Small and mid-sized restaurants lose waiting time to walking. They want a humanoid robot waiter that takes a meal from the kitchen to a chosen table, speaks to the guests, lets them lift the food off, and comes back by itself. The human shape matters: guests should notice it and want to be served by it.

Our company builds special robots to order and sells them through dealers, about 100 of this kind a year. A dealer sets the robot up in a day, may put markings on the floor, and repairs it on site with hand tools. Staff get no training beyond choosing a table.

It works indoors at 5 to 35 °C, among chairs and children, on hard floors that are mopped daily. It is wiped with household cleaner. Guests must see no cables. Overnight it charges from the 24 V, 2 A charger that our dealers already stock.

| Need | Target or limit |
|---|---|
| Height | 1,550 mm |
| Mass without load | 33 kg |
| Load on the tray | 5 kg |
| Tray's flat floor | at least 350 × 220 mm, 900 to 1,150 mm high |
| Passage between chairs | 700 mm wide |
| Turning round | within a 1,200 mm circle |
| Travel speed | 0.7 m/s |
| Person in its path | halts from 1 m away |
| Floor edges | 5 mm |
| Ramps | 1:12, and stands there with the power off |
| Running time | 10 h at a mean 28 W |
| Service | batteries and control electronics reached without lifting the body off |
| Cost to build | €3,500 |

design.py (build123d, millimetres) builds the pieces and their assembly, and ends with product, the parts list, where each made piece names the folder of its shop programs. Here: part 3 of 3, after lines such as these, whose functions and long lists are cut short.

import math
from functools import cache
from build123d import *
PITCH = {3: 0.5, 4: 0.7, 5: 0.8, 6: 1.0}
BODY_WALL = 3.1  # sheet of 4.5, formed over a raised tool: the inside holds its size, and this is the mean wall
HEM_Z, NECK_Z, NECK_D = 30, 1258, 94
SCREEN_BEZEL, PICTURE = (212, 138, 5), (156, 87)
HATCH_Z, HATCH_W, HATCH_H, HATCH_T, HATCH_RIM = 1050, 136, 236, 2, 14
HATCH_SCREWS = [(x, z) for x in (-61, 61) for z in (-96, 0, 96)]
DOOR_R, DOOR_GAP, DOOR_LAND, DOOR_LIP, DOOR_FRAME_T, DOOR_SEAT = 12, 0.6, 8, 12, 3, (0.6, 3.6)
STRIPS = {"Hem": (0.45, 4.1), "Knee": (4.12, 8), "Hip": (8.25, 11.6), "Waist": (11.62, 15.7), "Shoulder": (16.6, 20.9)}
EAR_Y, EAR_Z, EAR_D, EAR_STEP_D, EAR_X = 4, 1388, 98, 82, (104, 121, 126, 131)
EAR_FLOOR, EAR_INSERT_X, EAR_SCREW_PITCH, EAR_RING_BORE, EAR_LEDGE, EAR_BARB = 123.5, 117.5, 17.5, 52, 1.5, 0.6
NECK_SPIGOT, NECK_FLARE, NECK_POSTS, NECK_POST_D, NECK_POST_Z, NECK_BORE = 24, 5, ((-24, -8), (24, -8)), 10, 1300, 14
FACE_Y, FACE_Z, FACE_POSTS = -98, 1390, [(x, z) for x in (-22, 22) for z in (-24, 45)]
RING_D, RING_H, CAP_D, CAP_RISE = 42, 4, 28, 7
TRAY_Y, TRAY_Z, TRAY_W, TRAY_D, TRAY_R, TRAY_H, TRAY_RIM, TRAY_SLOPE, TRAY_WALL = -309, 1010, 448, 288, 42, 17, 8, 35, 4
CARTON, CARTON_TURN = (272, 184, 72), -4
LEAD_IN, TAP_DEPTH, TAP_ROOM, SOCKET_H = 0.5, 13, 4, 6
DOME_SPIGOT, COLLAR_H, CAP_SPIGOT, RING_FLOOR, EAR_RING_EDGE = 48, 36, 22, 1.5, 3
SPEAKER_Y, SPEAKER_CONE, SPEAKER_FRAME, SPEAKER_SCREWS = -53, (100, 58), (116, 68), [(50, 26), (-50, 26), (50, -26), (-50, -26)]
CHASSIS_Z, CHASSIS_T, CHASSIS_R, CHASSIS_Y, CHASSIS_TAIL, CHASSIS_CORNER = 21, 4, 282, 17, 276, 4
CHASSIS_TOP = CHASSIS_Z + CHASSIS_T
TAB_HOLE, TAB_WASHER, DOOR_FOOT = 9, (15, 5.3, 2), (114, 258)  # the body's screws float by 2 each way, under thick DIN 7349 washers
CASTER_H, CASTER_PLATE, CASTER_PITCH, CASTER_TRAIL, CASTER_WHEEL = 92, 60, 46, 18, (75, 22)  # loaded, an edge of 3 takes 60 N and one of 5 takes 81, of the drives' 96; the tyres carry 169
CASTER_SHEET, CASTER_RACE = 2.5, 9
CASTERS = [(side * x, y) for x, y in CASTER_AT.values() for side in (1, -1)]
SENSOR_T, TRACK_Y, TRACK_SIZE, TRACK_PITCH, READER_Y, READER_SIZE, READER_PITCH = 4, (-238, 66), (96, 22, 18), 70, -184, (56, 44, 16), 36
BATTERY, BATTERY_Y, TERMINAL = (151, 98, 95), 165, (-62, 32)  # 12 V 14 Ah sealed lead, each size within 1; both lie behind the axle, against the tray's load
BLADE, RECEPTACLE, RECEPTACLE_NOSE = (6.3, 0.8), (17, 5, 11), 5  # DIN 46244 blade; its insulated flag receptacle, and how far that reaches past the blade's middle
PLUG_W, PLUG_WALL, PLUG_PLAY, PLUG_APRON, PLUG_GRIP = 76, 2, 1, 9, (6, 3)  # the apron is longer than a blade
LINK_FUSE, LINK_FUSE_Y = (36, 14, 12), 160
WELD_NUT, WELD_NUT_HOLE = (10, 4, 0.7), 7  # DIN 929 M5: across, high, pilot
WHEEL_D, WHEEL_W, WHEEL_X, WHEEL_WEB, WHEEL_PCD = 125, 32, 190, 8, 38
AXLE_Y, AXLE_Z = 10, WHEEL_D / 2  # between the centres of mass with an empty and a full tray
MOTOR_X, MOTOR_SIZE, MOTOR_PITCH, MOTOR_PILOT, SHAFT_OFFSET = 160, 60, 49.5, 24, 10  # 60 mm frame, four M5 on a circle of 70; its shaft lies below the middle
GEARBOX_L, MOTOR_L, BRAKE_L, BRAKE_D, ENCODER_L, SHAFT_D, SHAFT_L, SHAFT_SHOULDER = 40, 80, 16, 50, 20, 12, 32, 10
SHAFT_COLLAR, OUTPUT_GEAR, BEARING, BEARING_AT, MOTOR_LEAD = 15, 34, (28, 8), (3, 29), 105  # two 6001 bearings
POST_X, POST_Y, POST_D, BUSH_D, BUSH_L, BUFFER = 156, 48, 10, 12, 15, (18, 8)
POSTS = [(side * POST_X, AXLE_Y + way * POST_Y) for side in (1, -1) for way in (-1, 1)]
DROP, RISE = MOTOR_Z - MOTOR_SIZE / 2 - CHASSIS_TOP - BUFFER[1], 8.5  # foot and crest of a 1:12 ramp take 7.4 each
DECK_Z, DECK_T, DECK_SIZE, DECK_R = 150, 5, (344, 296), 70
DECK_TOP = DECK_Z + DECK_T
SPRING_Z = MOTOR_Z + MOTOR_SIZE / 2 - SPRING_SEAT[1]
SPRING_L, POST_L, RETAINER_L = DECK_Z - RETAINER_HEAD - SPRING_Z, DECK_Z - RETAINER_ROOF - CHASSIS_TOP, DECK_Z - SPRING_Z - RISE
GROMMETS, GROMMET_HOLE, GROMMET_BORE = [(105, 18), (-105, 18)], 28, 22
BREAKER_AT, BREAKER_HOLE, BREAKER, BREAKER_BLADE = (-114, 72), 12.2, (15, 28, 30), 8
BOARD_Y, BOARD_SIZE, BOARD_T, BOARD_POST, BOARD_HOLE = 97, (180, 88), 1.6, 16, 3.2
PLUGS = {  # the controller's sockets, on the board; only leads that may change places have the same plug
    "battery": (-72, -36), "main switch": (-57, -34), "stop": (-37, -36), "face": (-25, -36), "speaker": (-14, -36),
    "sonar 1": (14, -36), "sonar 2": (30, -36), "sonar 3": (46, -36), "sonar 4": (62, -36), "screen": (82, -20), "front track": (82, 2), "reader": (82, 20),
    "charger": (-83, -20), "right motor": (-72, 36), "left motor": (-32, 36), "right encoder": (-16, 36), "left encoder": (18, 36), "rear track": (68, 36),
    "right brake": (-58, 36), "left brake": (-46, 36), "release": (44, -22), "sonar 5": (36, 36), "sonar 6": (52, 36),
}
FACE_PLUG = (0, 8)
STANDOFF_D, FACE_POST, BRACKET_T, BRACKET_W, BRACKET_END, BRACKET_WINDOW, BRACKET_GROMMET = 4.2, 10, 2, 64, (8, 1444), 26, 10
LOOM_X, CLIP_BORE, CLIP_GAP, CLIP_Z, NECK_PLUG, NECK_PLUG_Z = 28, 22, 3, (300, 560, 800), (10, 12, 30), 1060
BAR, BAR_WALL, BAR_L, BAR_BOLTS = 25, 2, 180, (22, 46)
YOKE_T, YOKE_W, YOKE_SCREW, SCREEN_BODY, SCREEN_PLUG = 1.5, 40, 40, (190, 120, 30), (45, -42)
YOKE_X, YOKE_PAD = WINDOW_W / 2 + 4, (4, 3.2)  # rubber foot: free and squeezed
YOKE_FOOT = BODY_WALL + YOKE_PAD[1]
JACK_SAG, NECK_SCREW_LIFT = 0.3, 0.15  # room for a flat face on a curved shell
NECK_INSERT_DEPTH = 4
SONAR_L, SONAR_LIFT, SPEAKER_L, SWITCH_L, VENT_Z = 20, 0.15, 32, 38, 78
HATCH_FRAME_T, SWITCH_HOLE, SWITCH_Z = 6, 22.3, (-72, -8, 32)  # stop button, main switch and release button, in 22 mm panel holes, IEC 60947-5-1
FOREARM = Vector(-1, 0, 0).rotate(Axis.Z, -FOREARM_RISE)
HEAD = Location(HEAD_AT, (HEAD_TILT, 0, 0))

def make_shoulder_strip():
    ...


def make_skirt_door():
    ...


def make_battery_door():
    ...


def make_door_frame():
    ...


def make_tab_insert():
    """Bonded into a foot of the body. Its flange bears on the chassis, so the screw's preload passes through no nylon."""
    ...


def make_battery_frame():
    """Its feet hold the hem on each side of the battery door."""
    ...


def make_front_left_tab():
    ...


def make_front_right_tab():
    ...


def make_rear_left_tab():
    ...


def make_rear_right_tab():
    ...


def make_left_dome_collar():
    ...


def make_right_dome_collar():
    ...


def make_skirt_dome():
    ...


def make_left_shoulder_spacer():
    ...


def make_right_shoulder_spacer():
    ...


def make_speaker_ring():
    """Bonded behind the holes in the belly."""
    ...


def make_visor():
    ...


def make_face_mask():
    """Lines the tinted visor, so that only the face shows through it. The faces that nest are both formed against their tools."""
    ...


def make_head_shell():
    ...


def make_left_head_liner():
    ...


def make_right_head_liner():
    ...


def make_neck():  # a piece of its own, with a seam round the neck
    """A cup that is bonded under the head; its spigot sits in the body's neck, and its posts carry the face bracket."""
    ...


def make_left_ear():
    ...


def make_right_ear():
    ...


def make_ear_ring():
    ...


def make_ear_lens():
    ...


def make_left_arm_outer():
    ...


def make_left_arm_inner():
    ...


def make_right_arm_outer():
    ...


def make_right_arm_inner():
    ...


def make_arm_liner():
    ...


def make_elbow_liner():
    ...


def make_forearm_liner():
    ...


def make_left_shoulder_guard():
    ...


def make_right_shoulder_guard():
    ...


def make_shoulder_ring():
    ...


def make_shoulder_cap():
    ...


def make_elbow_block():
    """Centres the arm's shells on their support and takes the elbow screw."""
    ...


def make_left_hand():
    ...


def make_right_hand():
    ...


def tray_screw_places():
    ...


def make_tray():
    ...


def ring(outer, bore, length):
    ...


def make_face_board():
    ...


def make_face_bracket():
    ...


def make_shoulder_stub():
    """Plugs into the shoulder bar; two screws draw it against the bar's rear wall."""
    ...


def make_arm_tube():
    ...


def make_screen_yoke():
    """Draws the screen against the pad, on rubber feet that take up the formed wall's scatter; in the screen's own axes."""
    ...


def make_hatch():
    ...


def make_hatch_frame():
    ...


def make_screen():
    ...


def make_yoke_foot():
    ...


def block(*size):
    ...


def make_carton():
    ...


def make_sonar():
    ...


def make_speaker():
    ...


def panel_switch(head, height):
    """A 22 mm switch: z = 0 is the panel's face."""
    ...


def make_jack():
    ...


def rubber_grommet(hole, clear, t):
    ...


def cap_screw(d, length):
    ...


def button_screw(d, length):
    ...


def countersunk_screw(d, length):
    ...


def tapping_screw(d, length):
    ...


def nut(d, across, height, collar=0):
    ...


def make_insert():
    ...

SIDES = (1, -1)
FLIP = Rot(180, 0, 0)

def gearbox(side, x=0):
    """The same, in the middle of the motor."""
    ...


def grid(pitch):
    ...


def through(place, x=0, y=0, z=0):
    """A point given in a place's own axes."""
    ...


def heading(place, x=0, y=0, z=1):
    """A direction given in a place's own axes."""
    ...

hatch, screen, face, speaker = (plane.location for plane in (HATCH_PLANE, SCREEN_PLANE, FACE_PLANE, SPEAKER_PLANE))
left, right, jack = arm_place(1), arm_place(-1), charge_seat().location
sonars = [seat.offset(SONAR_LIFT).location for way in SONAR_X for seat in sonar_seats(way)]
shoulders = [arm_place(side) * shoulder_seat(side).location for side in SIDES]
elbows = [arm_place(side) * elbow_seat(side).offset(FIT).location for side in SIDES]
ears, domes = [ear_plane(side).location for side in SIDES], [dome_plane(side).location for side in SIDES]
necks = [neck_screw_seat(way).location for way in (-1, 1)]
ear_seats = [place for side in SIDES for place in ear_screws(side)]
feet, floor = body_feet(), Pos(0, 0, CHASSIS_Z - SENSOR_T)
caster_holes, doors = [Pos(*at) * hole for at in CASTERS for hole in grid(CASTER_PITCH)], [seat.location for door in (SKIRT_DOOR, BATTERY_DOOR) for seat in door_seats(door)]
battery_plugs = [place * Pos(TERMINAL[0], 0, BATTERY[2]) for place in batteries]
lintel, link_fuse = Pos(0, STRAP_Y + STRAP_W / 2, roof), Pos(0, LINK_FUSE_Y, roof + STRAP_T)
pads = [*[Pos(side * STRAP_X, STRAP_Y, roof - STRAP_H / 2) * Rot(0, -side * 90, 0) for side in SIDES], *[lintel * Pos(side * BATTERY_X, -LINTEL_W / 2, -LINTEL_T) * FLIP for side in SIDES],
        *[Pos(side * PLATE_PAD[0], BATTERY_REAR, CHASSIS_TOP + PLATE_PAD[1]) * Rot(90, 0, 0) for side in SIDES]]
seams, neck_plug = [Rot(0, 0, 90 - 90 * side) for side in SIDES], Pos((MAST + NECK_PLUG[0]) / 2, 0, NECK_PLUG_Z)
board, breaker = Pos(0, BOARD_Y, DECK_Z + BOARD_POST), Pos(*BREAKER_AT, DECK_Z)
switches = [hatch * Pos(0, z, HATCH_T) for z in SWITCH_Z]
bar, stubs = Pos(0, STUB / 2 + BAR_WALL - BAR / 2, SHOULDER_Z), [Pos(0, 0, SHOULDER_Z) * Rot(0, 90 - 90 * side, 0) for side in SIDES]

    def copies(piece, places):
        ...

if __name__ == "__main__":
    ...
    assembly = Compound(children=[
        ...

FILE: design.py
        *copies(make_shoulder_strip(), seams),  # Shoulder strip
        make_front_left_tab(),  # Front left tab-1
        make_front_right_tab(),  # Front right tab-1
        make_rear_left_tab(),  # Rear left tab-1
        make_rear_right_tab(),  # Rear right tab-1
        *copies(make_tab_insert(), [foot * Pos(0, 0, CHASSIS_TOP) for foot in feet]),  # Tab insert
        *copies(ring(*TAB_WASHER), [foot * Pos(0, 0, CHASSIS_Z) * FLIP for foot in feet]),  # Tab washer
        *copies(button_screw(5, 16), [foot * Pos(0, 0, CHASSIS_Z - TAB_WASHER[2]) * FLIP for foot in feet]),  # Tab screw
        make_door_frame(),  # Door frame-1
        make_battery_frame(),  # Battery frame-1
        *copies(make_insert(), [place * Pos(0, 0, -DOOR_SEAT[1]) for place in doors]),  # Door insert
        make_skirt_door(),  # Skirt door-1
        make_battery_door(),  # Battery door-1
        *copies(button_screw(4, 12), [place * Pos(0, 0, -DOOR_SEAT[0]) for place in doors]),  # Door screw
        make_left_dome_collar(),  # Left dome collar-1
        make_right_dome_collar(),  # Right dome collar-1
        *copies(make_skirt_dome(), domes),  # Skirt dome
        *copies(make_sonar(), sonars),  # Ultrasonic head
        make_speaker_ring(),  # Speaker ring-1
        speaker * make_speaker(),  # Speaker-1
        *copies(tapping_screw(2.9, 9.5), [speaker * Pos(*at, 2) for at in SPEAKER_SCREWS]),  # Speaker screw
        screen * make_screen(),  # Screen-1
        screen * Pos(0, 0, SCREEN_BEZEL[2] - 2) * block(*PICTURE, 1.5),  # Screen glass-1
        screen * make_screen_yoke(),  # Screen yoke-1
        *copies(make_yoke_foot(), [screen * Pos(side * YOKE_X, 0, -YOKE_FOOT) for side in SIDES]),  # Yoke foot
        *copies(cap_screw(4, 8), [screen * Pos(side * YOKE_SCREW, 0, -SCREEN_BODY[2] - YOKE_T) * FLIP for side in SIDES]),  # Yoke screw
        jack * make_jack(),  # Charging socket-1
        jack * Pos(0, 0, -BODY_WALL - JACK_SAG) * FLIP * nut(8, 13, 4),  # Socket nut-1
        hatch * Pos(0, 0, -BODY_WALL - HATCH_FRAME_T) * make_hatch_frame(),  # Hatch frame-1
        hatch * make_hatch(),  # Hatch-1
        *copies(button_screw(4, 12), [hatch * Pos(*at, HATCH_T) for at in HATCH_SCREWS]),  # Hatch screw
        switches[0] * panel_switch(40, 24),  # Stop button-1
        switches[1] * panel_switch(20, 8),  # Main switch-1
        switches[2] * panel_switch(20, 8),  # Release button-1
        *copies(nut(22, 27, 4), [place * Pos(0, 0, -HATCH_T) * FLIP for place in switches]),  # Switch nut
        make_left_shoulder_spacer(),  # Left shoulder spacer-1
        make_right_shoulder_spacer(),  # Right shoulder spacer-1
        *copies(make_shoulder_stub(), stubs),  # Shoulder stub
        *copies(make_arm_tube(), (left, right)),  # Arm tube
        *copies(cap_screw(6, 16), [bar * Pos(side * x, BAR / 2) * Rot(-90, 0, 0) for side in SIDES for x in BAR_BOLTS]),  # Stub screw
        *copies(make_elbow_block(), (left, right)),  # Elbow block
        *copies(make_arm_liner(), (left, right)),  # Arm liner
        *copies(make_elbow_liner(), (left, right)),  # Elbow liner
        *copies(make_forearm_liner(), (left, right)),  # Forearm liner
        left * make_left_arm_outer(),  # Left arm outer-1
        left * make_left_arm_inner(),  # Left arm inner-1
        right * make_right_arm_outer(),  # Right arm outer-1
        right * make_right_arm_inner(),  # Right arm inner-1
        *copies(tapping_screw(2.9, 9.5), elbows),  # Elbow screw
        left * make_left_shoulder_guard(),  # Left shoulder guard-1
        right * make_right_shoulder_guard(),  # Right shoulder guard-1
        *copies(make_shoulder_ring(), shoulders),  # Shoulder ring
        *copies(button_screw(5, 25), [place * Pos(0, 0, RING_FLOOR) for place in shoulders]),  # Shoulder screw
        *copies(make_shoulder_cap(), [place * Pos(0, 0, RING_H) for place in shoulders]),  # Shoulder cap
        left * make_left_hand(),  # Left hand-1
        right * make_right_hand(),  # Right hand-1
        *copies(make_insert(), [Pos(at) for at in tray_screw_places()]),  # Palm insert
        Pos(0, TRAY_Y, TRAY_Z) * make_tray(),  # Tray-1
        *copies(countersunk_screw(4, 12), [Pos(at) * Pos(0, 0, TRAY_WALL) for at in tray_screw_places()]),  # Tray screw
        Pos(0, TRAY_Y, TRAY_Z + TRAY_WALL) * Rot(0, 0, CARTON_TURN) * make_carton(),  # Carton-1
        make_neck(),  # Neck-1
        *copies(make_insert(), [place * Pos(0, 0, -NECK_INSERT_DEPTH) for place in necks]),  # Neck insert
        *copies(button_screw(4, 10), [place * Pos(0, 0, NECK_SCREW_LIFT) for place in necks]),  # Neck screw
        HEAD * make_head_shell(),  # Head shell-1
        make_face_bracket(),  # Face bracket-1

        Pos(0, NECK_POSTS[0][1], NECK_POST_Z) * rubber_grommet(NECK_BORE, BRACKET_GROMMET, BRACKET_T),  # Face grommet-1
        *copies(tapping_screw(2.9, 9.5), [Pos(*at, NECK_POST_Z + BRACKET_T) for at in NECK_POSTS]),  # Bracket screw
        *copies(ring(STANDOFF_D, 3, FACE_POST), [face * Pos(*at, -FACE_POST) for at in FACE_POSTS]),  # Face standoff
        face * make_face_board(),  # Face board-1
        HEAD * make_face_mask(),  # Face mask-1
        HEAD * make_visor(),  # Visor-1
        HEAD * make_left_head_liner(),  # Left head liner-1
        HEAD * make_right_head_liner(),  # Right head liner-1
        *copies(make_insert(), [place * Pos(0, 0, EAR_INSERT_X - EAR_X[3]) for place in ear_seats]),  # Ear insert
        make_left_ear(),  # Left ear-1
        make_right_ear(),  # Right ear-1
        *copies(button_screw(4, 12), [place * Pos(0, 0, EAR_FLOOR - EAR_X[3]) for place in ear_seats]),  # Ear screw
        *copies(make_ear_ring(), ears),  # Ear ring
        *copies(make_ear_lens(), [place * Pos(0, 0, 2) for place in ears]),  # Ear lens
    ])

    UP, DOWN, AHEAD, ASTERN = (0, 0, 1), (0, 0, -1), (0, -1, 0), (0, 1, 0)
    WHITE, PEARL, BLUE, YELLOW, STEEL, ALU = "white plastic", "#eeebe0 paint", "#1c1c9e paint", "#e8c020 paint", "mild steel S235", "aluminium 6061-T6"
    GEARMOTOR, CASTER = "geared DC motor 24 V 25 W, 20:1, 150 rpm, 1.5 N m, with power-off brake 0.08 N m and Hall encoder", "swivel caster 75 mm, 50 kg, ball race and ball-bearing wheel, plate 60 x 60"
    SCREEN, LINERS = "7 inch touch panel 12 V 5 W, RS-485, with speech output", ("Arm liner", "Elbow liner", "Forearm liner")
    TRIMS = {"Left nose trim": 1, "Right nose trim": 1, "Left side trim": 11, "Right side trim": 11, "Tail trim": 10}  # grams

    def made(material, finish, *names, **more):
        return {name: {"folder": name.lower().replace(" ", "_"), "material": material, "finish": finish, **more} for name in names}

    def bought(name, grams, finish, *threads, **more):
        return {"bought": name, "grams": grams, "finish": finish, **({"threads": list(threads)} if threads else {}), **more}

    def thread(d, start, end, male=False, pitch=None):
        return {"male": male, "d": d, "pitch": pitch or PITCH[d], "from": start, "to": end}

    def named(name, *numbers):
        return [f"{name}-{k}" for k in numbers]

    def run(name, count, nth=0):
        """The nth run of count copies."""
        return named(name, *range(nth * count + 1, (nth + 1) * count + 1))

    def put(names, way, travel):
        return {"put": [names] if isinstance(names, str) else names, "from": way, "travel": travel}

    def back(way):
        return tuple(-v for v in way)

    def motor_unit(k):
        return [f"Gearmotor-{k + 1}", f"Output shaft-{k + 1}", f"Brake-{k + 1}", f"Encoder-{k + 1}", *run("Output bearing", 2, k)]

    def wheel_steps(k):
        n, out = k + 1, (SIDES[k], 0, 0)
        return [{"put": [f"Motor carrier-{n}"]}, put(run("Bush", 4, k)[::2], DOWN, 30), put(run("Bush", 4, k)[1::2], UP, 30), put(motor_unit(k), back(out), 60), put(run("Motor screw", 4, k), out, 30),
                put(f"Key-{n}", DOWN, 20), put(f"Hub-{n}", out, 40), put(f"Hub washer-{n}", out, 20), put(f"Hub screw-{n}", out, 30), put(f"Wheel-{n}", out, 50), put(run("Wheel screw", 4, k), out, 40)]

    def arm_steps(k):
        n, place, side = k + 1, (left, right)[k], ("Left", "Right")[k]
        out = heading(place, z=SIDES[k])
        return [{"put": [f"Shoulder stub-{n}"]}, put(f"Arm tube-{n}", DOWN, 30), put(f"Elbow block-{n}", heading(place, -1, 0, 0), 50),
                {"put": [f"{side} arm inner-1"], "path": [tuple(-25 * v for v in out), (-SIDES[k] * 190, 0, 0)]}, put([f"{liner}-{n}" for liner in LINERS], out, 50),
                put(f"{side} arm outer-1", out, 50), put(f"Elbow screw-{n}", heading(elbows[k]), 20),
                put(f"{side} shoulder guard-1", out, 50), put(f"Shoulder ring-{n}", out, 20), put(f"Shoulder screw-{n}", out, 40), put(f"Shoulder cap-{n}", out, 20),
                put(f"{side} hand-1", heading(place, *FOREARM), 90), put(run("Palm insert", 2, k), UP, 20)]

    def plug(name):
        """A lead's last stretch, down into its socket on the controller."""
        return [through(board, *PLUGS[name], 30), through(board, *PLUGS[name], BOARD_T + 1)]

    def cable(d, colour, *points):
        """Points on the frame, or (body, point)."""
        return {"d": d, "finish": f"{colour} rubber", "through": [list(p) if isinstance(p[0], str) else ["frame", p] for p in points]}

    def loom(lane):
        """A lead's way down the mast, in one of six lanes through its clips."""
        x, y, _ = through(Pos(LOOM_X, 0) * Rot(0, 0, 60 * lane), 6)
        return [(x, y, z + step) for z in CLIP_Z[::-1] for step in (30, -30)] + [(x, y + 30, DECK_TOP + 78)]

    def grommet(k, x, y):
        return [(GROMMETS[k][0] + x, GROMMETS[k][1] + y, z) for z in (DECK_Z - 14, DECK_TOP + 16)]

    def terminal(k, way):
        """A lead's first stretch, forward out of a battery's plug."""
        return [through(battery_plugs[k], RECEPTACLE[0] - RECEPTACLE_NOSE + step, way * TERMINAL[1], RECEPTACLE[2] - 3) for step in (0, 8)]

    def link(k):
        """From a battery's inner blade to the fuse, with slack to lift the plug."""
        side = SIDES[k]
        return cable(3, "black", *terminal(k, -side), (side * 42, 192, 136), (side * 50, 172, 140), *[through(link_fuse, side * (LINK_FUSE[0] / 2 + step), 0, LINK_FUSE[2] / 2) for step in (14, 0)])

    def blade(way, drop=0):
        return through(breaker, 0, way * BREAKER_BLADE, -BREAKER[2] - SOCKET_H - drop)

    def wheel_leads(k):
        side, name = SIDES[k], ("left", "right")[k]
        motor, brake, encoder = ((f"{name} carrier", through(gearbox(side), -r - SOCKET_H, 0, -along)) for r, along in (
            (MOTOR_SIZE / 2, MOTOR_LEAD), (BRAKE_D / 2, GEARBOX_L + MOTOR_L + BRAKE_L / 2), (22, GEARBOX_L + MOTOR_L + BRAKE_L + ENCODER_L / 2)))
        return [cable(5, "black", motor, (side * 58, -2, 130), (side * 78, -26, 126), (side * 102, -8, 120), *grommet(k, 0, -6), (side * 84, 70, 215), *plug(f"{name} motor")),
                cable(3, "orange", brake, (side * 38, 14, 122), (side * 66, 30, 126), (side * 90, 22, 120), *grommet(k, -side * 6, -2), (side * 76, 70, 228), *plug(f"{name} brake")),
                cable(4, "grey", encoder, (side * 18, 22, 120), (side * 54, 48, 122), (side * 92, 38, 118), *grommet(k, -side * 4, 5), (side * 70, 70, 222), *plug(f"{name} encoder"))]

    def sensor_lead(y, size):
        return [(0, y, CHASSIS_Z + size[2] + SOCKET_H + rise) for rise in (0, 20)]

    def sonar_lead(n, place):
        x = place.position.X / 4 + math.copysign(40, place.position.X)
        knee, skirt = (-34, 28) if place.position.Y < 0 else (56, 84)
        return cable(3, "black", through(place, z=SOCKET_H - SONAR_L), through(place, z=-SONAR_L - 18), (x, knee, 410), (x, skirt, 280), *plug(f"sonar {n}"))

    def switch_lead(k):
        return [through(switches[k], z=SOCKET_H - SWITCH_L), through(switches[k], z=-SWITCH_L - 3), through(switches[k], -16, -4, -SWITCH_L - 15)]

    product = {
        "name": "Humanoid restaurant waiter robot",
        "yearly": 100,
        "pieces": {
            **made("ABS", PEARL, "Body front", "Body back", "Left arm outer", "Left arm inner", "Right arm outer", "Right arm inner"),
            **made("ABS", PEARL, "Head shell", inside="black plastic"),
            **made("acrylic", "#14103a clear", "Visor"),
            **made("ABS", "#14103a plastic", "Face mask"),
            **made("ABS", WHITE, "Tray"),
            **made("PA12", PEARL, "Neck", "Left ear", "Right ear", "Left hand", "Right hand", "Left shoulder spacer", "Right shoulder spacer", "Skirt door", "Battery door"),
            **made("PA12", "#b4b4b6 paint", "Left shoulder guard", "Right shoulder guard"),
            **made("PA12", BLUE, "Left dome collar", "Right dome collar", "Shoulder ring"),
            **made("PA12", YELLOW, "Skirt dome", "Shoulder cap"),
            **made("PA12", WHITE, "Front left tab", "Front right tab", "Rear left tab", "Rear right tab", "Speaker ring", "Elbow block", "Door frame", "Battery frame", "Battery plug", "Battery lintel"),
            **made("PA12", WHITE, *LINERS, *[f"{name} strip" for name in STRIPS]),
            **made("PA12", "black plastic", "Left head liner", "Right head liner"),
            **made("acrylic", "#a82840 plastic", "Ear lens"),
            **made(ALU, "chrome", "Ear ring"),
            **made(STEEL, "black paint", "Chassis", "Caster bridge", "Mast foot", "Mast", "Mast cap", "Shoulder bar", "Shoulder stub", "Arm tube", "Battery strap", "Battery plate"),
            **made(STEEL, "zinc steel", "Screen yoke"),
            **made("brass C360", "brass", "Tab insert"),
            **made("hardened shaft steel", "steel", "Post"),
            **made("spring steel", "blackened steel", "Spring"),
            **made(ALU, "aluminium", "Motor carrier", "Hub", "Spring retainer", "Pillar"),
            **made("aluminium 5052-H32", "aluminium", "Deck", "Hatch frame"),
            **made("aluminium 5052-H32", "black paint", "Face bracket"),
            **made("aluminium 5052-H32", PEARL, "Hatch"),
            **made("acetal (POM)", "black plastic", "Sensor plate", "Skid"),
            **made("rubber", "black rubber", "Buffer"),
            **made("foam", "black rubber", "Battery cushion", "Battery pad"),
            **made("FR4", "green plastic", "Controller"),
            **made("FR4", "blue plastic", "Face board"),
            "Gearmotor": bought(GEARMOTOR, 950, "dark grey paint", *[thread(5, through(hole), through(hole, z=-12)) for hole in grid(MOTOR_PITCH)]),
            "Output shaft": bought(GEARMOTOR, 150, "steel", thread(5, (0, 0, SHAFT_L), (0, 0, SHAFT_L - 14))),
            "Output bearing": bought(GEARMOTOR, 22, "steel"),
            "Brake": bought(GEARMOTOR, 120, "zinc steel"),
            "Encoder": bought(GEARMOTOR, 40, "black plastic"),
            "Key": bought("parallel key DIN 6885 A 4x4x16", 2, "steel", material="steel C45"),
            "Bush": bought("plain bush 10x12x15, bronze with PTFE", 4, "bronze", material="sintered bronze"),
            "Hub washer": bought("washer DIN 9021 M5", 1.5, "zinc steel"),
            "Tab washer": bought("thick washer DIN 7349 M5", 2.4, "zinc steel"),
            "Wheel": bought("wheel 125 x 32, solid non-marking rubber tread, grooved, on a nylon centre, bore 22, four holes on 38, 100 kg", 300, "dark grey rubber"),
            "Caster plate": bought(CASTER, 110, "zinc steel"),
            "Caster fork": bought(CASTER, 115, "zinc steel"),
            "Caster wheel": bought(CASTER, 110, "grey rubber"),
            "Battery": bought("rechargeable sealed lead-acid battery 12 V 14 Ah, deep cycle", 4100, "black plastic"),
            "Receptacle": bought("insulated flag receptacle 6.3 x 0.8, spring clip terminal, 20 A", 2, "blue plastic", material="brass C260"),
            "Link fuse": bought("in-line blade fuse 20 A 32 V, in a self-adhesive holder", 10, "black plastic", material="PA6"),
            **{name: bought("self-adhesive rubber angle 8 x 5.5, cut to length", grams, "black rubber", material="rubber") for name, grams in TRIMS.items()},
            "Breaker": bought("thermal circuit breaker 8 A 50 V DC, push to reset", 25, "black plastic", thread(12, (0, 0, 0), (0, 0, 13), True, 1)),
            "Track sensor": bought("magnetic track sensor 12 V 0.5 W, RS-485", 90, "black plastic", *[thread(3, (x, 0, 0), (x, 0, 8)) for x in (TRACK_PITCH / 2, -TRACK_PITCH / 2)]),
            "Card reader": bought("RFID card reader 12 V 0.8 W, RS-485", 60, "grey plastic", *[thread(3, (x, 0, 0), (x, 0, 8)) for x in (READER_PITCH / 2, -READER_PITCH / 2)]),
            "Ultrasonic head": bought("sealed ultrasonic sensor 12 V 0.1 W, 2 m, RS-485, snap-in", 12, "black plastic", material="ABS"),
            "Speaker": bought("oval loudspeaker 8 ohm 3 W", 140, "black paint"),
            "Screen": bought(SCREEN, 620, "#202024 plastic", *[thread(4, (x, 0, -SCREEN_BODY[2]), (x, 0, 9 - SCREEN_BODY[2])) for x in (YOKE_SCREW, -YOKE_SCREW)]),
            "Screen glass": bought(SCREEN, 50, "#c8d8ec plastic"),
            "Stop button": bought("emergency stop switch 22 mm, latching, two normally closed contacts, 24 V 5 A", 60, "red plastic", thread(22, (0, 0, 0), (0, 0, -14), True, 1)),
            "Main switch": bought("latching push switch 22 mm, 24 V 15 A", 45, "stainless steel", thread(22, (0, 0, 0), (0, 0, -14), True, 1)),
            "Release button": bought("momentary push switch 22 mm, normally open, 24 V 3 A", 40, "black plastic", thread(22, (0, 0, 0), (0, 0, -14), True, 1)),
            "Switch nut": bought("panel nut M22x1", 6, "zinc steel", thread(22, (0, 0, 0), (0, 0, 4), False, 1)),
            "Grommet": bought("rubber grommet 22 x 28 x 5", 4, "black rubber", material="rubber"),
            "Face grommet": bought("rubber grommet 10 x 14 x 2", 1, "black rubber", material="rubber"),
            "Yoke foot": bought("rubber edge strip for 1.5 mm sheet, 40 long", 3, "black rubber", material="rubber"),
            "Weld nut": bought("weld nut DIN 929 M5", 2, "blackened steel", thread(5, (0, 0, -WELD_NUT[2]), (0, 0, WELD_NUT[1])), material=STEEL),
            "Tray screw": {"bought": "ISO10642 M4x12", "finish": "stainless steel", "material": "stainless steel 304"},
            "Loom clip": bought("self-adhesive cable clip 22 mm", 3, "black plastic", material="PA6"),
            "Neck plug": bought("keyed in-line plug, 2 poles, 3 A, in a self-adhesive holder", 4, "white plastic", material="PA6"),
            "Carton": bought("meal carton", 120, "#c49a68 paint", material="card", prop=True),
            **{name: {"bought": standard} for standard, names in {
                "JACK 5.5x2.1": ["Charging socket"], "ISO4035 M8x1": ["Socket nut"], "ISO4035 M12x1": ["Breaker nut"], "ISO7040 M6": ["Mast nut"],
                "ISO4762 M3x6": ["Board screw"], "ISO4762 M4x8": ["Yoke screw", "Battery plate screw"], "ISO4762 M5x12": ["Hub screw", "Caster screw"], "ISO4762 M5x16": ["Wheel screw"],
                "ISO4026 M5x35": ["Post stud"], "ISO4032 M5": ["Retainer nut", "Deck nut"], "ISO4762 M6x16": ["Stub screw"], "ISO4762 M6x20": ["Mast screw"],
                "ISO7380 M3x10": ["Sensor screw"], "ISO7380 M3x8": ["Sensor plate screw", "Skid screw"], "ISO7380 M4x10": ["Neck screw"], "ISO7380 M4x12": ["Hatch screw", "Door screw", "Ear screw"],
                "ISO7380 M5x12": ["Post screw"], "ISO7380 M5x16": ["Motor screw", "Tab screw"],
                "ISO7380 M5x25": ["Shoulder screw"], "ISO7380 M6x16": ["Pillar screw"], "TAPPING 2.9x9.5": ["Speaker screw", "Elbow screw", "Bracket screw"],
                "INSERT M4x8": ["Palm insert", "Neck insert", "Door insert", "Ear insert"], "STANDOFF M3x16": ["Deck standoff"], "STANDOFF M3x10": ["Face standoff"],
            }.items() for name in names},
        },
        "bodies": {
            "frame": ["Chassis-1"],
            **{f"{name} carrier": [f"Motor carrier-{k + 1}", f"Gearmotor-{k + 1}", f"Brake-{k + 1}", f"Encoder-{k + 1}", *run("Output bearing", 2, k), *run("Bush", 4, k), *run("Motor screw", 4, k)] for k, name in enumerate(("left", "right"))},
            **{f"{name} wheel": [f"{piece}-{k + 1}" for piece in ("Wheel", "Hub", "Output shaft", "Key", "Hub washer", "Hub screw")] + run("Wheel screw", 4, k) for k, name in enumerate(("left", "right"))},
            **{f"caster {part} {n}": [f"Caster {part}-{n}"] for n in range(1, 5) for part in ("fork", "wheel")},
        },
        "joins": [
            *[[name, "Chassis-1", "weld"] for name in (*run("Caster bridge", 4), "Battery strap-1")],  # MIG, like the mast and the arm supports; the nuts by projection
            *[[name, f"Caster bridge-{k + 1}", "weld"] for k in range(4) for name in run("Weld nut", 4, k)],
            ["Mast-1", "Mast foot-1", "weld"], ["Mast cap-1", "Mast-1", "weld"], ["Shoulder bar-1", "Mast cap-1", "weld"], *[[f"Arm tube-{n}", f"Shoulder stub-{n}", "weld"] for n in (1, 2)],
            *[[bush, f"Motor carrier-{k + 1}", "press"] for k in (0, 1) for bush in run("Bush", 4, k)],
            *[[standoff, "Deck-1", "press"] for standoff in run("Deck standoff", 6)], *[[standoff, "Face bracket-1", "press"] for standoff in run("Face standoff", 4)],  # self-clinching
            *[[ring_, "Deck-1", "snap"] for ring_ in run("Grommet", 2)], ["Face grommet-1", "Face bracket-1", "snap"], *[[head, "Body front-1", "snap"] for head in run("Ultrasonic head", 4)],
            *[[head, "Body back-1", "snap"] for head in named("Ultrasonic head", 5, 6)], *[[f"{name}-1", "Chassis-1", "glue"] for name in TRIMS],
            *[[clip, "Mast-1", "glue"] for clip in (*run("Loom clip", 3), "Neck plug-1")], *[[f"Buffer-{n}", "Chassis-1", "glue"] for n in range(1, 5)],
            *[[name, "Battery strap-1", "glue"] for name in ("Battery cushion-1", "Battery lintel-1", "Link fuse-1")],
            *[[pad, f"Battery {host}-1", "glue"] for k, host in enumerate(("strap", "lintel", "plate")) for pad in run("Battery pad", 2, k)],
            *[[name, f"{host}-{k + 1}", how] for k in (0, 1) for name in run("Receptacle", 2, k) for host, how in (("Battery plug", "glue"), ("Battery", "clamp"))],
            *[[name, "Screen yoke-1", "glue"] for name in run("Yoke foot", 2)], ["Screen glass-1", "Screen-1", "glue"],
            *[[f"Shoulder cap-{n}", f"Shoulder ring-{n}", "glue"] for n in (1, 2)],  # a dab of silicone, so that the cap can be prised off its screw
            # the shells' seams and their fittings are bonded with methacrylate
            ["Body front-1", "Body back-1", "glue"], ["Speaker ring-1", "Body front-1", "glue"], ["Hatch frame-1", "Body back-1", "glue"],
            ["Door frame-1", "Body back-1", "glue"], ["Battery frame-1", "Body back-1", "glue"], ["Head shell-1", "Neck-1", "glue"], ["Face mask-1", "Visor-1", "glue"],
            *[[strip, half, "glue"] for name in STRIPS for strip in run(f"{name} strip", 2) for half in ("Body front-1", "Body back-1")],
            *[join for n, side in ((1, "Left"), (2, "Right")) for join in (
                [f"Front {side.lower()} tab-1", "Body front-1", "glue"], [f"Rear {side.lower()} tab-1", "Body back-1", "glue"],
                *[[f"{side} {fitting}-1", half, "glue"] for fitting in ("dome collar", "shoulder spacer") for half in ("Body front-1", "Body back-1")],
                [f"Skirt dome-{n}", f"{side} dome collar-1", "glue"], [f"Elbow block-{n}", f"Arm tube-{n}", "glue"], [f"{side} arm outer-1", f"{side} arm inner-1", "glue"],
                [f"{side} shoulder guard-1", f"{side} arm outer-1", "glue"], *[[f"{side} hand-1", name, "glue"] for name in (f"Arm tube-{n}", f"{side} arm outer-1", f"{side} arm inner-1")],
                *[[f"{liner}-{n}", f"{side} arm {half}-1", "glue"] for liner in LINERS for half in ("outer", "inner")],
                [f"{side} head liner-1", "Head shell-1", "glue"], [f"Ear lens-{n}", f"Ear ring-{n}", "glue"])],
            *[[f"Ear ring-{n}", f"{side} ear-1", "snap"] for n, side in ((1, "Left"), (2, "Right"))],
            *[[f"Tab insert-{n}", f"{foot}-1", "glue"] for n, foot in enumerate(("Front left tab", "Front right tab", "Rear left tab", "Rear right tab", "Battery frame", "Battery frame"), 1)],
            *[[name, host, "press"] for host, names in (
                ("Neck-1", run("Neck insert", 2)), ("Door frame-1", run("Door insert", 4)), ("Battery frame-1", run("Door insert", 4, 1)),
                ("Left head liner-1", run("Ear insert", 2)), ("Right head liner-1", run("Ear insert", 2, 1)), ("Left hand-1", run("Palm insert", 2)), ("Right hand-1", run("Palm insert", 2, 1))) for name in names],
            ["Carton-1", "Tray-1", "rests"],
        ],
        "joints": [
            *[joint for side, name in zip(SIDES, ("left", "right")) for joint in (
                {"name": f"{name} springing", "type": "slide", "on": "frame", "moves": f"{name} carrier", "at": (side * POST_X, AXLE_Y, AXLE_Z), "axis": UP, "range": (-DROP, RISE)},
                {"name": f"{name} drive", "type": "hinge", "on": f"{name} carrier", "moves": f"{name} wheel", "at": (side * WHEEL_X, AXLE_Y, AXLE_Z), "axis": (1, 0, 0)})],
            *[joint for n, (x, y) in enumerate(CASTERS, 1) for joint in (
                {"name": f"caster swivel {n}", "type": "hinge", "on": "frame", "moves": f"caster fork {n}", "at": (x, y, CASTER_H - CASTER_RACE), "axis": UP},
                {"name": f"caster roll {n}", "type": "hinge", "on": f"caster fork {n}", "moves": f"caster wheel {n}", "at": (x, y + CASTER_TRAIL, CASTER_WHEEL[0] / 2), "axis": (1, 0, 0)})],
        ],
        "stops": [{"joint": f"{name} springing", "at": at, "between": [f"Motor carrier-{k + 1}", f"{stop}-{2 * k + 1}"]} for k, name in enumerate(("left", "right")) for at, stop in ((-DROP, "Buffer"), (RISE, "Spring retainer"))],
        "springs": [{"copy": f"Spring-{n}", "from": ["left carrier" if x > 0 else "right carrier", (x, y, SPRING_Z)], "to": ["frame", (x, y, SPRING_Z + SPRING_L)]} for n, (x, y) in enumerate(POSTS, 1)],
        "drives": [{"joint": f"{name} drive", "by": [f"Gearmotor-{n}", f"Output shaft-{n}"], "rated": 1.5, "peak": 3, "speed": 900, "brake": True} for n, name in ((1, "left"), (2, "right"))],
        "rolls": {"along": AHEAD, "wheels": [["left drive", "Wheel-1"], ["right drive", "Wheel-2"], *[[f"caster roll {n}", f"Caster wheel-{n}"] for n in range(1, 5)]]},
        "tools": [{"on": "Tray-1", "at": (0, TRAY_Y, TRAY_Z + TRAY_WALL), "payload_kg": 5}],
        "carries": [{"on": ["Tray-1"], "newtons": 50}],
        # Rails: 24 V 14 Ah from two batteries in series, through the 8 A breaker, fuse F1 and the main switch; the charger (24 V 2 A) feeds in ahead of the switch.
        # Each battery has one keyed plug, in plain view at the battery door; the link between the two has a 20 A fuse.
        # Control rail, 24 V 0.7 A: resetting fuse F2, diode D6 against a reversed supply, and cut-off Q4, which sheds every load under 21.5 V and comes back at 23.4 V.
        # The stop button's two contacts lie in series, and the processor reads both (yellow lead). They feed the coils of K1, K2 and K3, and both brakes.
        # Motor rail, 24 V 6 A peak: K1 feeds it through R13, which holds the inrush to 5 A; K2 then bridges R13. One DRV8874 for each motor, on its black lead.
        # The drivers hold each motor to 1.45 A (48 N for both, 1.1 m/s2); the processor allows 2.9 A (3 N m a wheel) only to creep over a sill or up a ramp.
        # It ramps at 0.3 m/s2 to 0.7 m/s ahead and 0.2 m/s astern, reads both currents, and stops when they rise against an obstacle.
        # Brakes, 24 V 0.1 A each (orange leads): K3 frees them. They set at a stop, a reset, a driver's fault and any loss of power, and hold 51 N; a 1:12 ramp pulls 34.
        # While the release button is held (green lead, fuse F3), they are free, also with the robot switched off. With no battery they slip under a push of 70 N at the knees.
        # 12 V 1 A (converter U4): screen, six ultrasonic heads, two track sensors and the card reader, each on a four-core lead with the RS-485 bus.
        # 5 V 1 A (converter U3): processor, amplifier (the speaker's lead) and both encoders (grey leads). The face board takes 24 V 60 mA from switch Q2.
        "cables": [
            link(0), link(1),
            cable(3, "red", *terminal(1, -1), (-68, 184, 140), (-76, 152, 141), (-98, 122, 141), (-107, 102, 130), (-108, 98, 106), blade(1, 14), blade(1)),
            cable(3, "red", blade(-1), blade(-1, 10), (-112, 46, 104), (-110, 34, 122), *grommet(1, -3, 6), (-86, 48, 196), *plug("battery")),
            cable(3, "black", *terminal(0, 1), (88, 182, 140), (66, 146, 141), (10, 108, 141), (-50, 72, 139), (-96, 50, 132), (-114, 30, 122), *grommet(1, -7, 0), (-90, 45, 200), *plug("battery")),
            *wheel_leads(0), *wheel_leads(1),
            cable(4, "black", *sensor_lead(TRACK_Y[0], TRACK_SIZE), (20, -190, 130), (45, -150, 172), (80, -40, 180), (84, 40, 200), *plug("front track")),
            cable(4, "black", *sensor_lead(READER_Y, READER_SIZE), (12, -172, 135), (35, -145, 174), (70, -40, 186), (74, 60, 208), *plug("reader")),
            cable(4, "black", *sensor_lead(TRACK_Y[1], TRACK_SIZE), (40, 64, 96), (98, 50, 110), *grommet(0, 4, 5), (94, 80, 205), *plug("rear track")),
            cable(4, "red", through(jack, z=-13), through(jack, z=-30), (-116, 172, 140), (-100, 150, 190), (-88, 105, 215), *plug("charger")),
            *[sonar_lead(n, place) for n, place in enumerate(sonars, 1)],
            cable(4, "white", through(speaker, x=-22 - SOCKET_H, z=SPEAKER_L - 6), through(speaker, x=-46, z=SPEAKER_L - 4), (48, -12, 856), *loom(5), *plug("speaker")),
            cable(5, "black", through(screen, *SCREEN_PLUG, -SCREEN_BODY[2] - SOCKET_H), through(screen, *SCREEN_PLUG, -SCREEN_BODY[2] - 35), (80, -15, 1040), (70, -30, 980), (42, -4, 930), *loom(0), *plug("screen")),
            cable(4, "yellow", *switch_lead(0), (50, 20, 1000), (80, 20, 975), (50, 22, 925), *loom(3), *plug("stop")),
            cable(5, "red", *switch_lead(1), (60, 32, 1056), (90, 35, 1010), (75, 40, 945), (45, 20, 900), *loom(2), *plug("main switch")),
            cable(4, "green", *switch_lead(2), (62, 30, 1092), (98, 30, 1030), (84, 32, 945), (54, 18, 895), *loom(1), *plug("release")),
            cable(4, "blue", through(face, *FACE_PLUG, -1), through(face, *FACE_PLUG, -40), (0, NECK_POSTS[0][1], 1330), (0, NECK_POSTS[0][1], NECK_Z - 25), (14, -28, 1170), (34, -26, 1122),
                  through(neck_plug, z=NECK_PLUG[2] + 12), through(neck_plug, z=NECK_PLUG[2])),
            cable(4, "blue", through(neck_plug), through(neck_plug, z=-20), *loom(4), *plug("face")),
        ],
        # The studs are set in the posts with strong locker. Each retainer's nut draws its spring down by 13; the deck then drops over the studs without force.
        # The posts' screws are tightened once the carriers slide freely.
        # The loom is clipped to the mast and plugged into the controller before the body goes on; its six upper plugs are made through the hatch.
        # The leads of the ultrasonic heads and the charging socket hang in the body, and are plugged through the skirt door.
        "order": [
            {"put": ["Chassis-1"]}, put(run("Caster bridge", 4), UP, 30), put("Battery strap-1", UP, 30), put(run("Weld nut", 16), UP, 20), put([f"{name}-1" for name in TRIMS], DOWN, 20),
            put(run("Skid", 4), DOWN, 20), put(run("Skid screw", 4), DOWN, 20),
            *[put([f"Caster {part}-{n}" for part in ("plate", "fork", "wheel")], DOWN, 80) for n in range(1, 5)], put(run("Caster screw", 16), DOWN, 70),
            {"group": "sensors", "steps": [{"put": ["Sensor plate-1"]}, put([*run("Track sensor", 2), "Card reader-1"], UP, 30), put(run("Sensor screw", 6), DOWN, 20)]}, put("@sensors", DOWN, 40),
            put(run("Sensor plate screw", 4), DOWN, 20), put(run("Post", 4), UP, 30), put(run("Post screw", 4), DOWN, 20), put(run("Buffer", 4), UP, 130),
            *[step for k, name in enumerate(("left unit", "right unit")) for step in ({"group": name, "steps": wheel_steps(k)}, put(f"@{name}", UP, 160))],
            put(run("Post stud", 4), UP, 20), put(run("Spring", 4), UP, 70), put(run("Spring retainer", 4), UP, 60), put(run("Retainer nut", 4), UP, 30),
            put("Battery cushion-1", ASTERN, 120), put("Battery lintel-1", ASTERN, 40), put("Link fuse-1", UP, 20),
            *[{"put": [f"Battery pad-{n}"], "path": [tuple(10 * v for v in heading(pad)), (0, 80, 0)]} for n, pad in enumerate(pads[:4], 1)],
            put(run("Pillar", 4), UP, 130), put(run("Pillar screw", 4), DOWN, 25),
            {"group": "mast", "steps": [{"put": ["Mast foot-1"]}, put("Mast-1", UP, 30), put("Mast cap-1", UP, 30), put("Shoulder bar-1", UP, 30), put([*run("Loom clip", 3), "Neck plug-1"], (1, 0, 0), 30)]},
            {"group": "deck", "steps": [{"put": ["Deck-1"]}, put(run("Deck standoff", 6), DOWN, 30), put(run("Grommet", 2), UP, 20), put("Breaker-1", DOWN, 40), put("Breaker nut-1", UP, 30),
                                        put("@mast", UP, 40), put(run("Mast screw", 4), UP, 30), put(run("Mast nut", 4), DOWN, 20), put("Controller-1", UP, 30), put(run("Board screw", 6), UP, 20)]},
            put("@deck", UP, 60), put(run("Pillar screw", 4, 1), UP, 25), put(run("Deck nut", 4), UP, 20),
            {"group": "back", "steps": [{"put": ["Body back-1"]}, put(["Rear left tab-1", "Rear right tab-1"], DOWN, 50), put(named("Tab insert", 3, 4), DOWN, 20), put("Hatch frame-1", AHEAD, 100),
                                        *[step for k, name in enumerate(("Door frame", "Battery frame")) for step in ({"group": name.lower(), "steps": [
                                            {"put": [f"{name}-1"]}, *[put(f"Door insert-{n + 1}", heading(doors[n]), 20) for n in range(4 * k, 4 * k + 4)]]}, put(f"@{name.lower()}", AHEAD, 250))],
                                        put(named("Tab insert", 5, 6), DOWN, 20), *[put(f"Ultrasonic head-{n}", heading(place), 30) for n, place in enumerate(sonars[4:], 5)],
                                        put("Charging socket-1", heading(jack), 30), put("Socket nut-1", back(heading(jack)), 20)]},
            {"group": "body", "steps": [
                {"put": ["Body front-1"]}, put(["Front left tab-1", "Front right tab-1"], DOWN, 50), put(named("Tab insert", 1, 2), DOWN, 20),
                *[put(f"Ultrasonic head-{n}", heading(place), 30) for n, place in enumerate(sonars[:4], 1)],
                put("Speaker ring-1", ASTERN, 100), put("Speaker-1", ASTERN, 70), put(run("Speaker screw", 4), ASTERN, 60),
                put(["Screen-1", "Screen glass-1"], heading(screen), 60), {"group": "yoke", "steps": [{"put": ["Screen yoke-1"]}, put(run("Yoke foot", 2), heading(screen), 20)]},
                put("@yoke", back(heading(screen)), 120), put(run("Yoke screw", 2), back(heading(screen)), 90),
                *[put(run(f"{name} strip", 2), ASTERN, 40) for name in STRIPS], put("@back", ASTERN, 60),
                *[step for n, side in ((1, "Left"), (2, "Right")) for step in (put(f"{side} dome collar-1", heading(domes[n - 1]), 40), put(f"Skirt dome-{n}", heading(domes[n - 1]), 20))]]},
            put("@body", UP, 1150), put(run("Tab washer", 6), DOWN, 20), put(run("Tab screw", 6), DOWN, 20), put("Left shoulder spacer-1", (1, 0, 0), 40), put("Right shoulder spacer-1", (-1, 0, 0), 40),
            *[step for k, name in enumerate(("left arm", "right arm")) for step in ({"group": name, "steps": arm_steps(k)}, put(f"@{name}", (SIDES[k], 0, 0), 200))],
            put(run("Stub screw", 4), ASTERN, 100),
            {"group": "head", "steps": [
                {"put": ["Neck-1"]}, *[put(f"Neck insert-{n}", heading(place), 20) for n, place in enumerate(necks, 1)], put("Head shell-1", UP, 60),
                *[step for k, name in enumerate(("Left head liner", "Right head liner")) for step in (
                    {"group": name.lower(), "steps": [{"put": [f"{name}-1"]}, put(run("Ear insert", 2, k), (SIDES[k], 0, 0), 20)]}, put(f"@{name.lower()}", heading(HEAD), 40))],
                {"group": "face", "steps": [{"put": ["Face bracket-1"]}, put("Face grommet-1", UP, 20), put(run("Face standoff", 4), ASTERN, 20), put("Face board-1", AHEAD, 30), put(named("Board screw", 7, 8, 9, 10), AHEAD, 20)]},
                put("@face", heading(HEAD), 150), put(run("Bracket screw", 2), UP, 30),
                {"group": "visor", "steps": [{"put": ["Visor-1"]}, put("Face mask-1", back(heading(HEAD)), 170)]}, put("@visor", heading(HEAD), 170),
                *[put(names, (SIDES[k], 0, 0), 40) for k, side in enumerate(("Left", "Right")) for names in (f"{side} ear-1", run("Ear screw", 2, k), f"Ear ring-{k + 1}", f"Ear lens-{k + 1}")]]},
            put("@head", UP, 50), *[put(f"Neck screw-{n}", heading(place), 20) for n, place in enumerate(necks, 1)],
            {"group": "hatch", "steps": [{"put": ["Hatch-1"]}, put(["Stop button-1", "Main switch-1", "Release button-1"], ASTERN, 50), put(run("Switch nut", 3), AHEAD, 50)]}, put("@hatch", ASTERN, 60), put(run("Hatch screw", 6), ASTERN, 20),
            *[put(name, ASTERN, 230) for name in run("Battery", 2)], {"group": "battery plate", "steps": [{"put": ["Battery plate-1"]}, put(named("Battery pad", 5, 6), AHEAD, 20)]}, put("@battery plate", ASTERN, 70),
            put(run("Battery plate screw", 2), UP, 20),
            *[step for k, name in enumerate(("left plug", "right plug")) for step in (
                {"group": name, "steps": [{"put": [f"Battery plug-{k + 1}"]}, put(run("Receptacle", 2, k), DOWN, 20)]}, {"put": [f"@{name}"], "path": [(0, 0, PLUG_APRON), (0, 90, 0)]})],
            put(["Skirt door-1", "Battery door-1"], ASTERN, 30), *[put(f"Door screw-{n}", heading(place), 20) for n, place in enumerate(doors, 1)],
            put("Tray-1", UP, 30), put(run("Tray screw", 4), UP, 30), put("Carton-1", UP, 40),
        ],
        "show": [
            {"light": True, "seconds": 0.5},
            {"move": {"roll": 700}, "seconds": 2.5},
            {"move": {"left springing": 5, "right springing": 5}, "seconds": 0.5},
            {"move": {"left springing": 0, "right springing": 0}, "seconds": 0.5},
            {"move": {f"caster swivel {n}": 180 for n in range(1, 5)}, "seconds": 0.7},
            {"move": {"roll": 0}, "seconds": 2.5},
        ],
        "spec": {"size": (None, None, 1550), "grams": 33000, "volts": 24, "watts": 28, "run_hours": 10},  # 10 hours at 28 W take 83% of the 336 Wh; driving half of the time, it draws about 23
    }
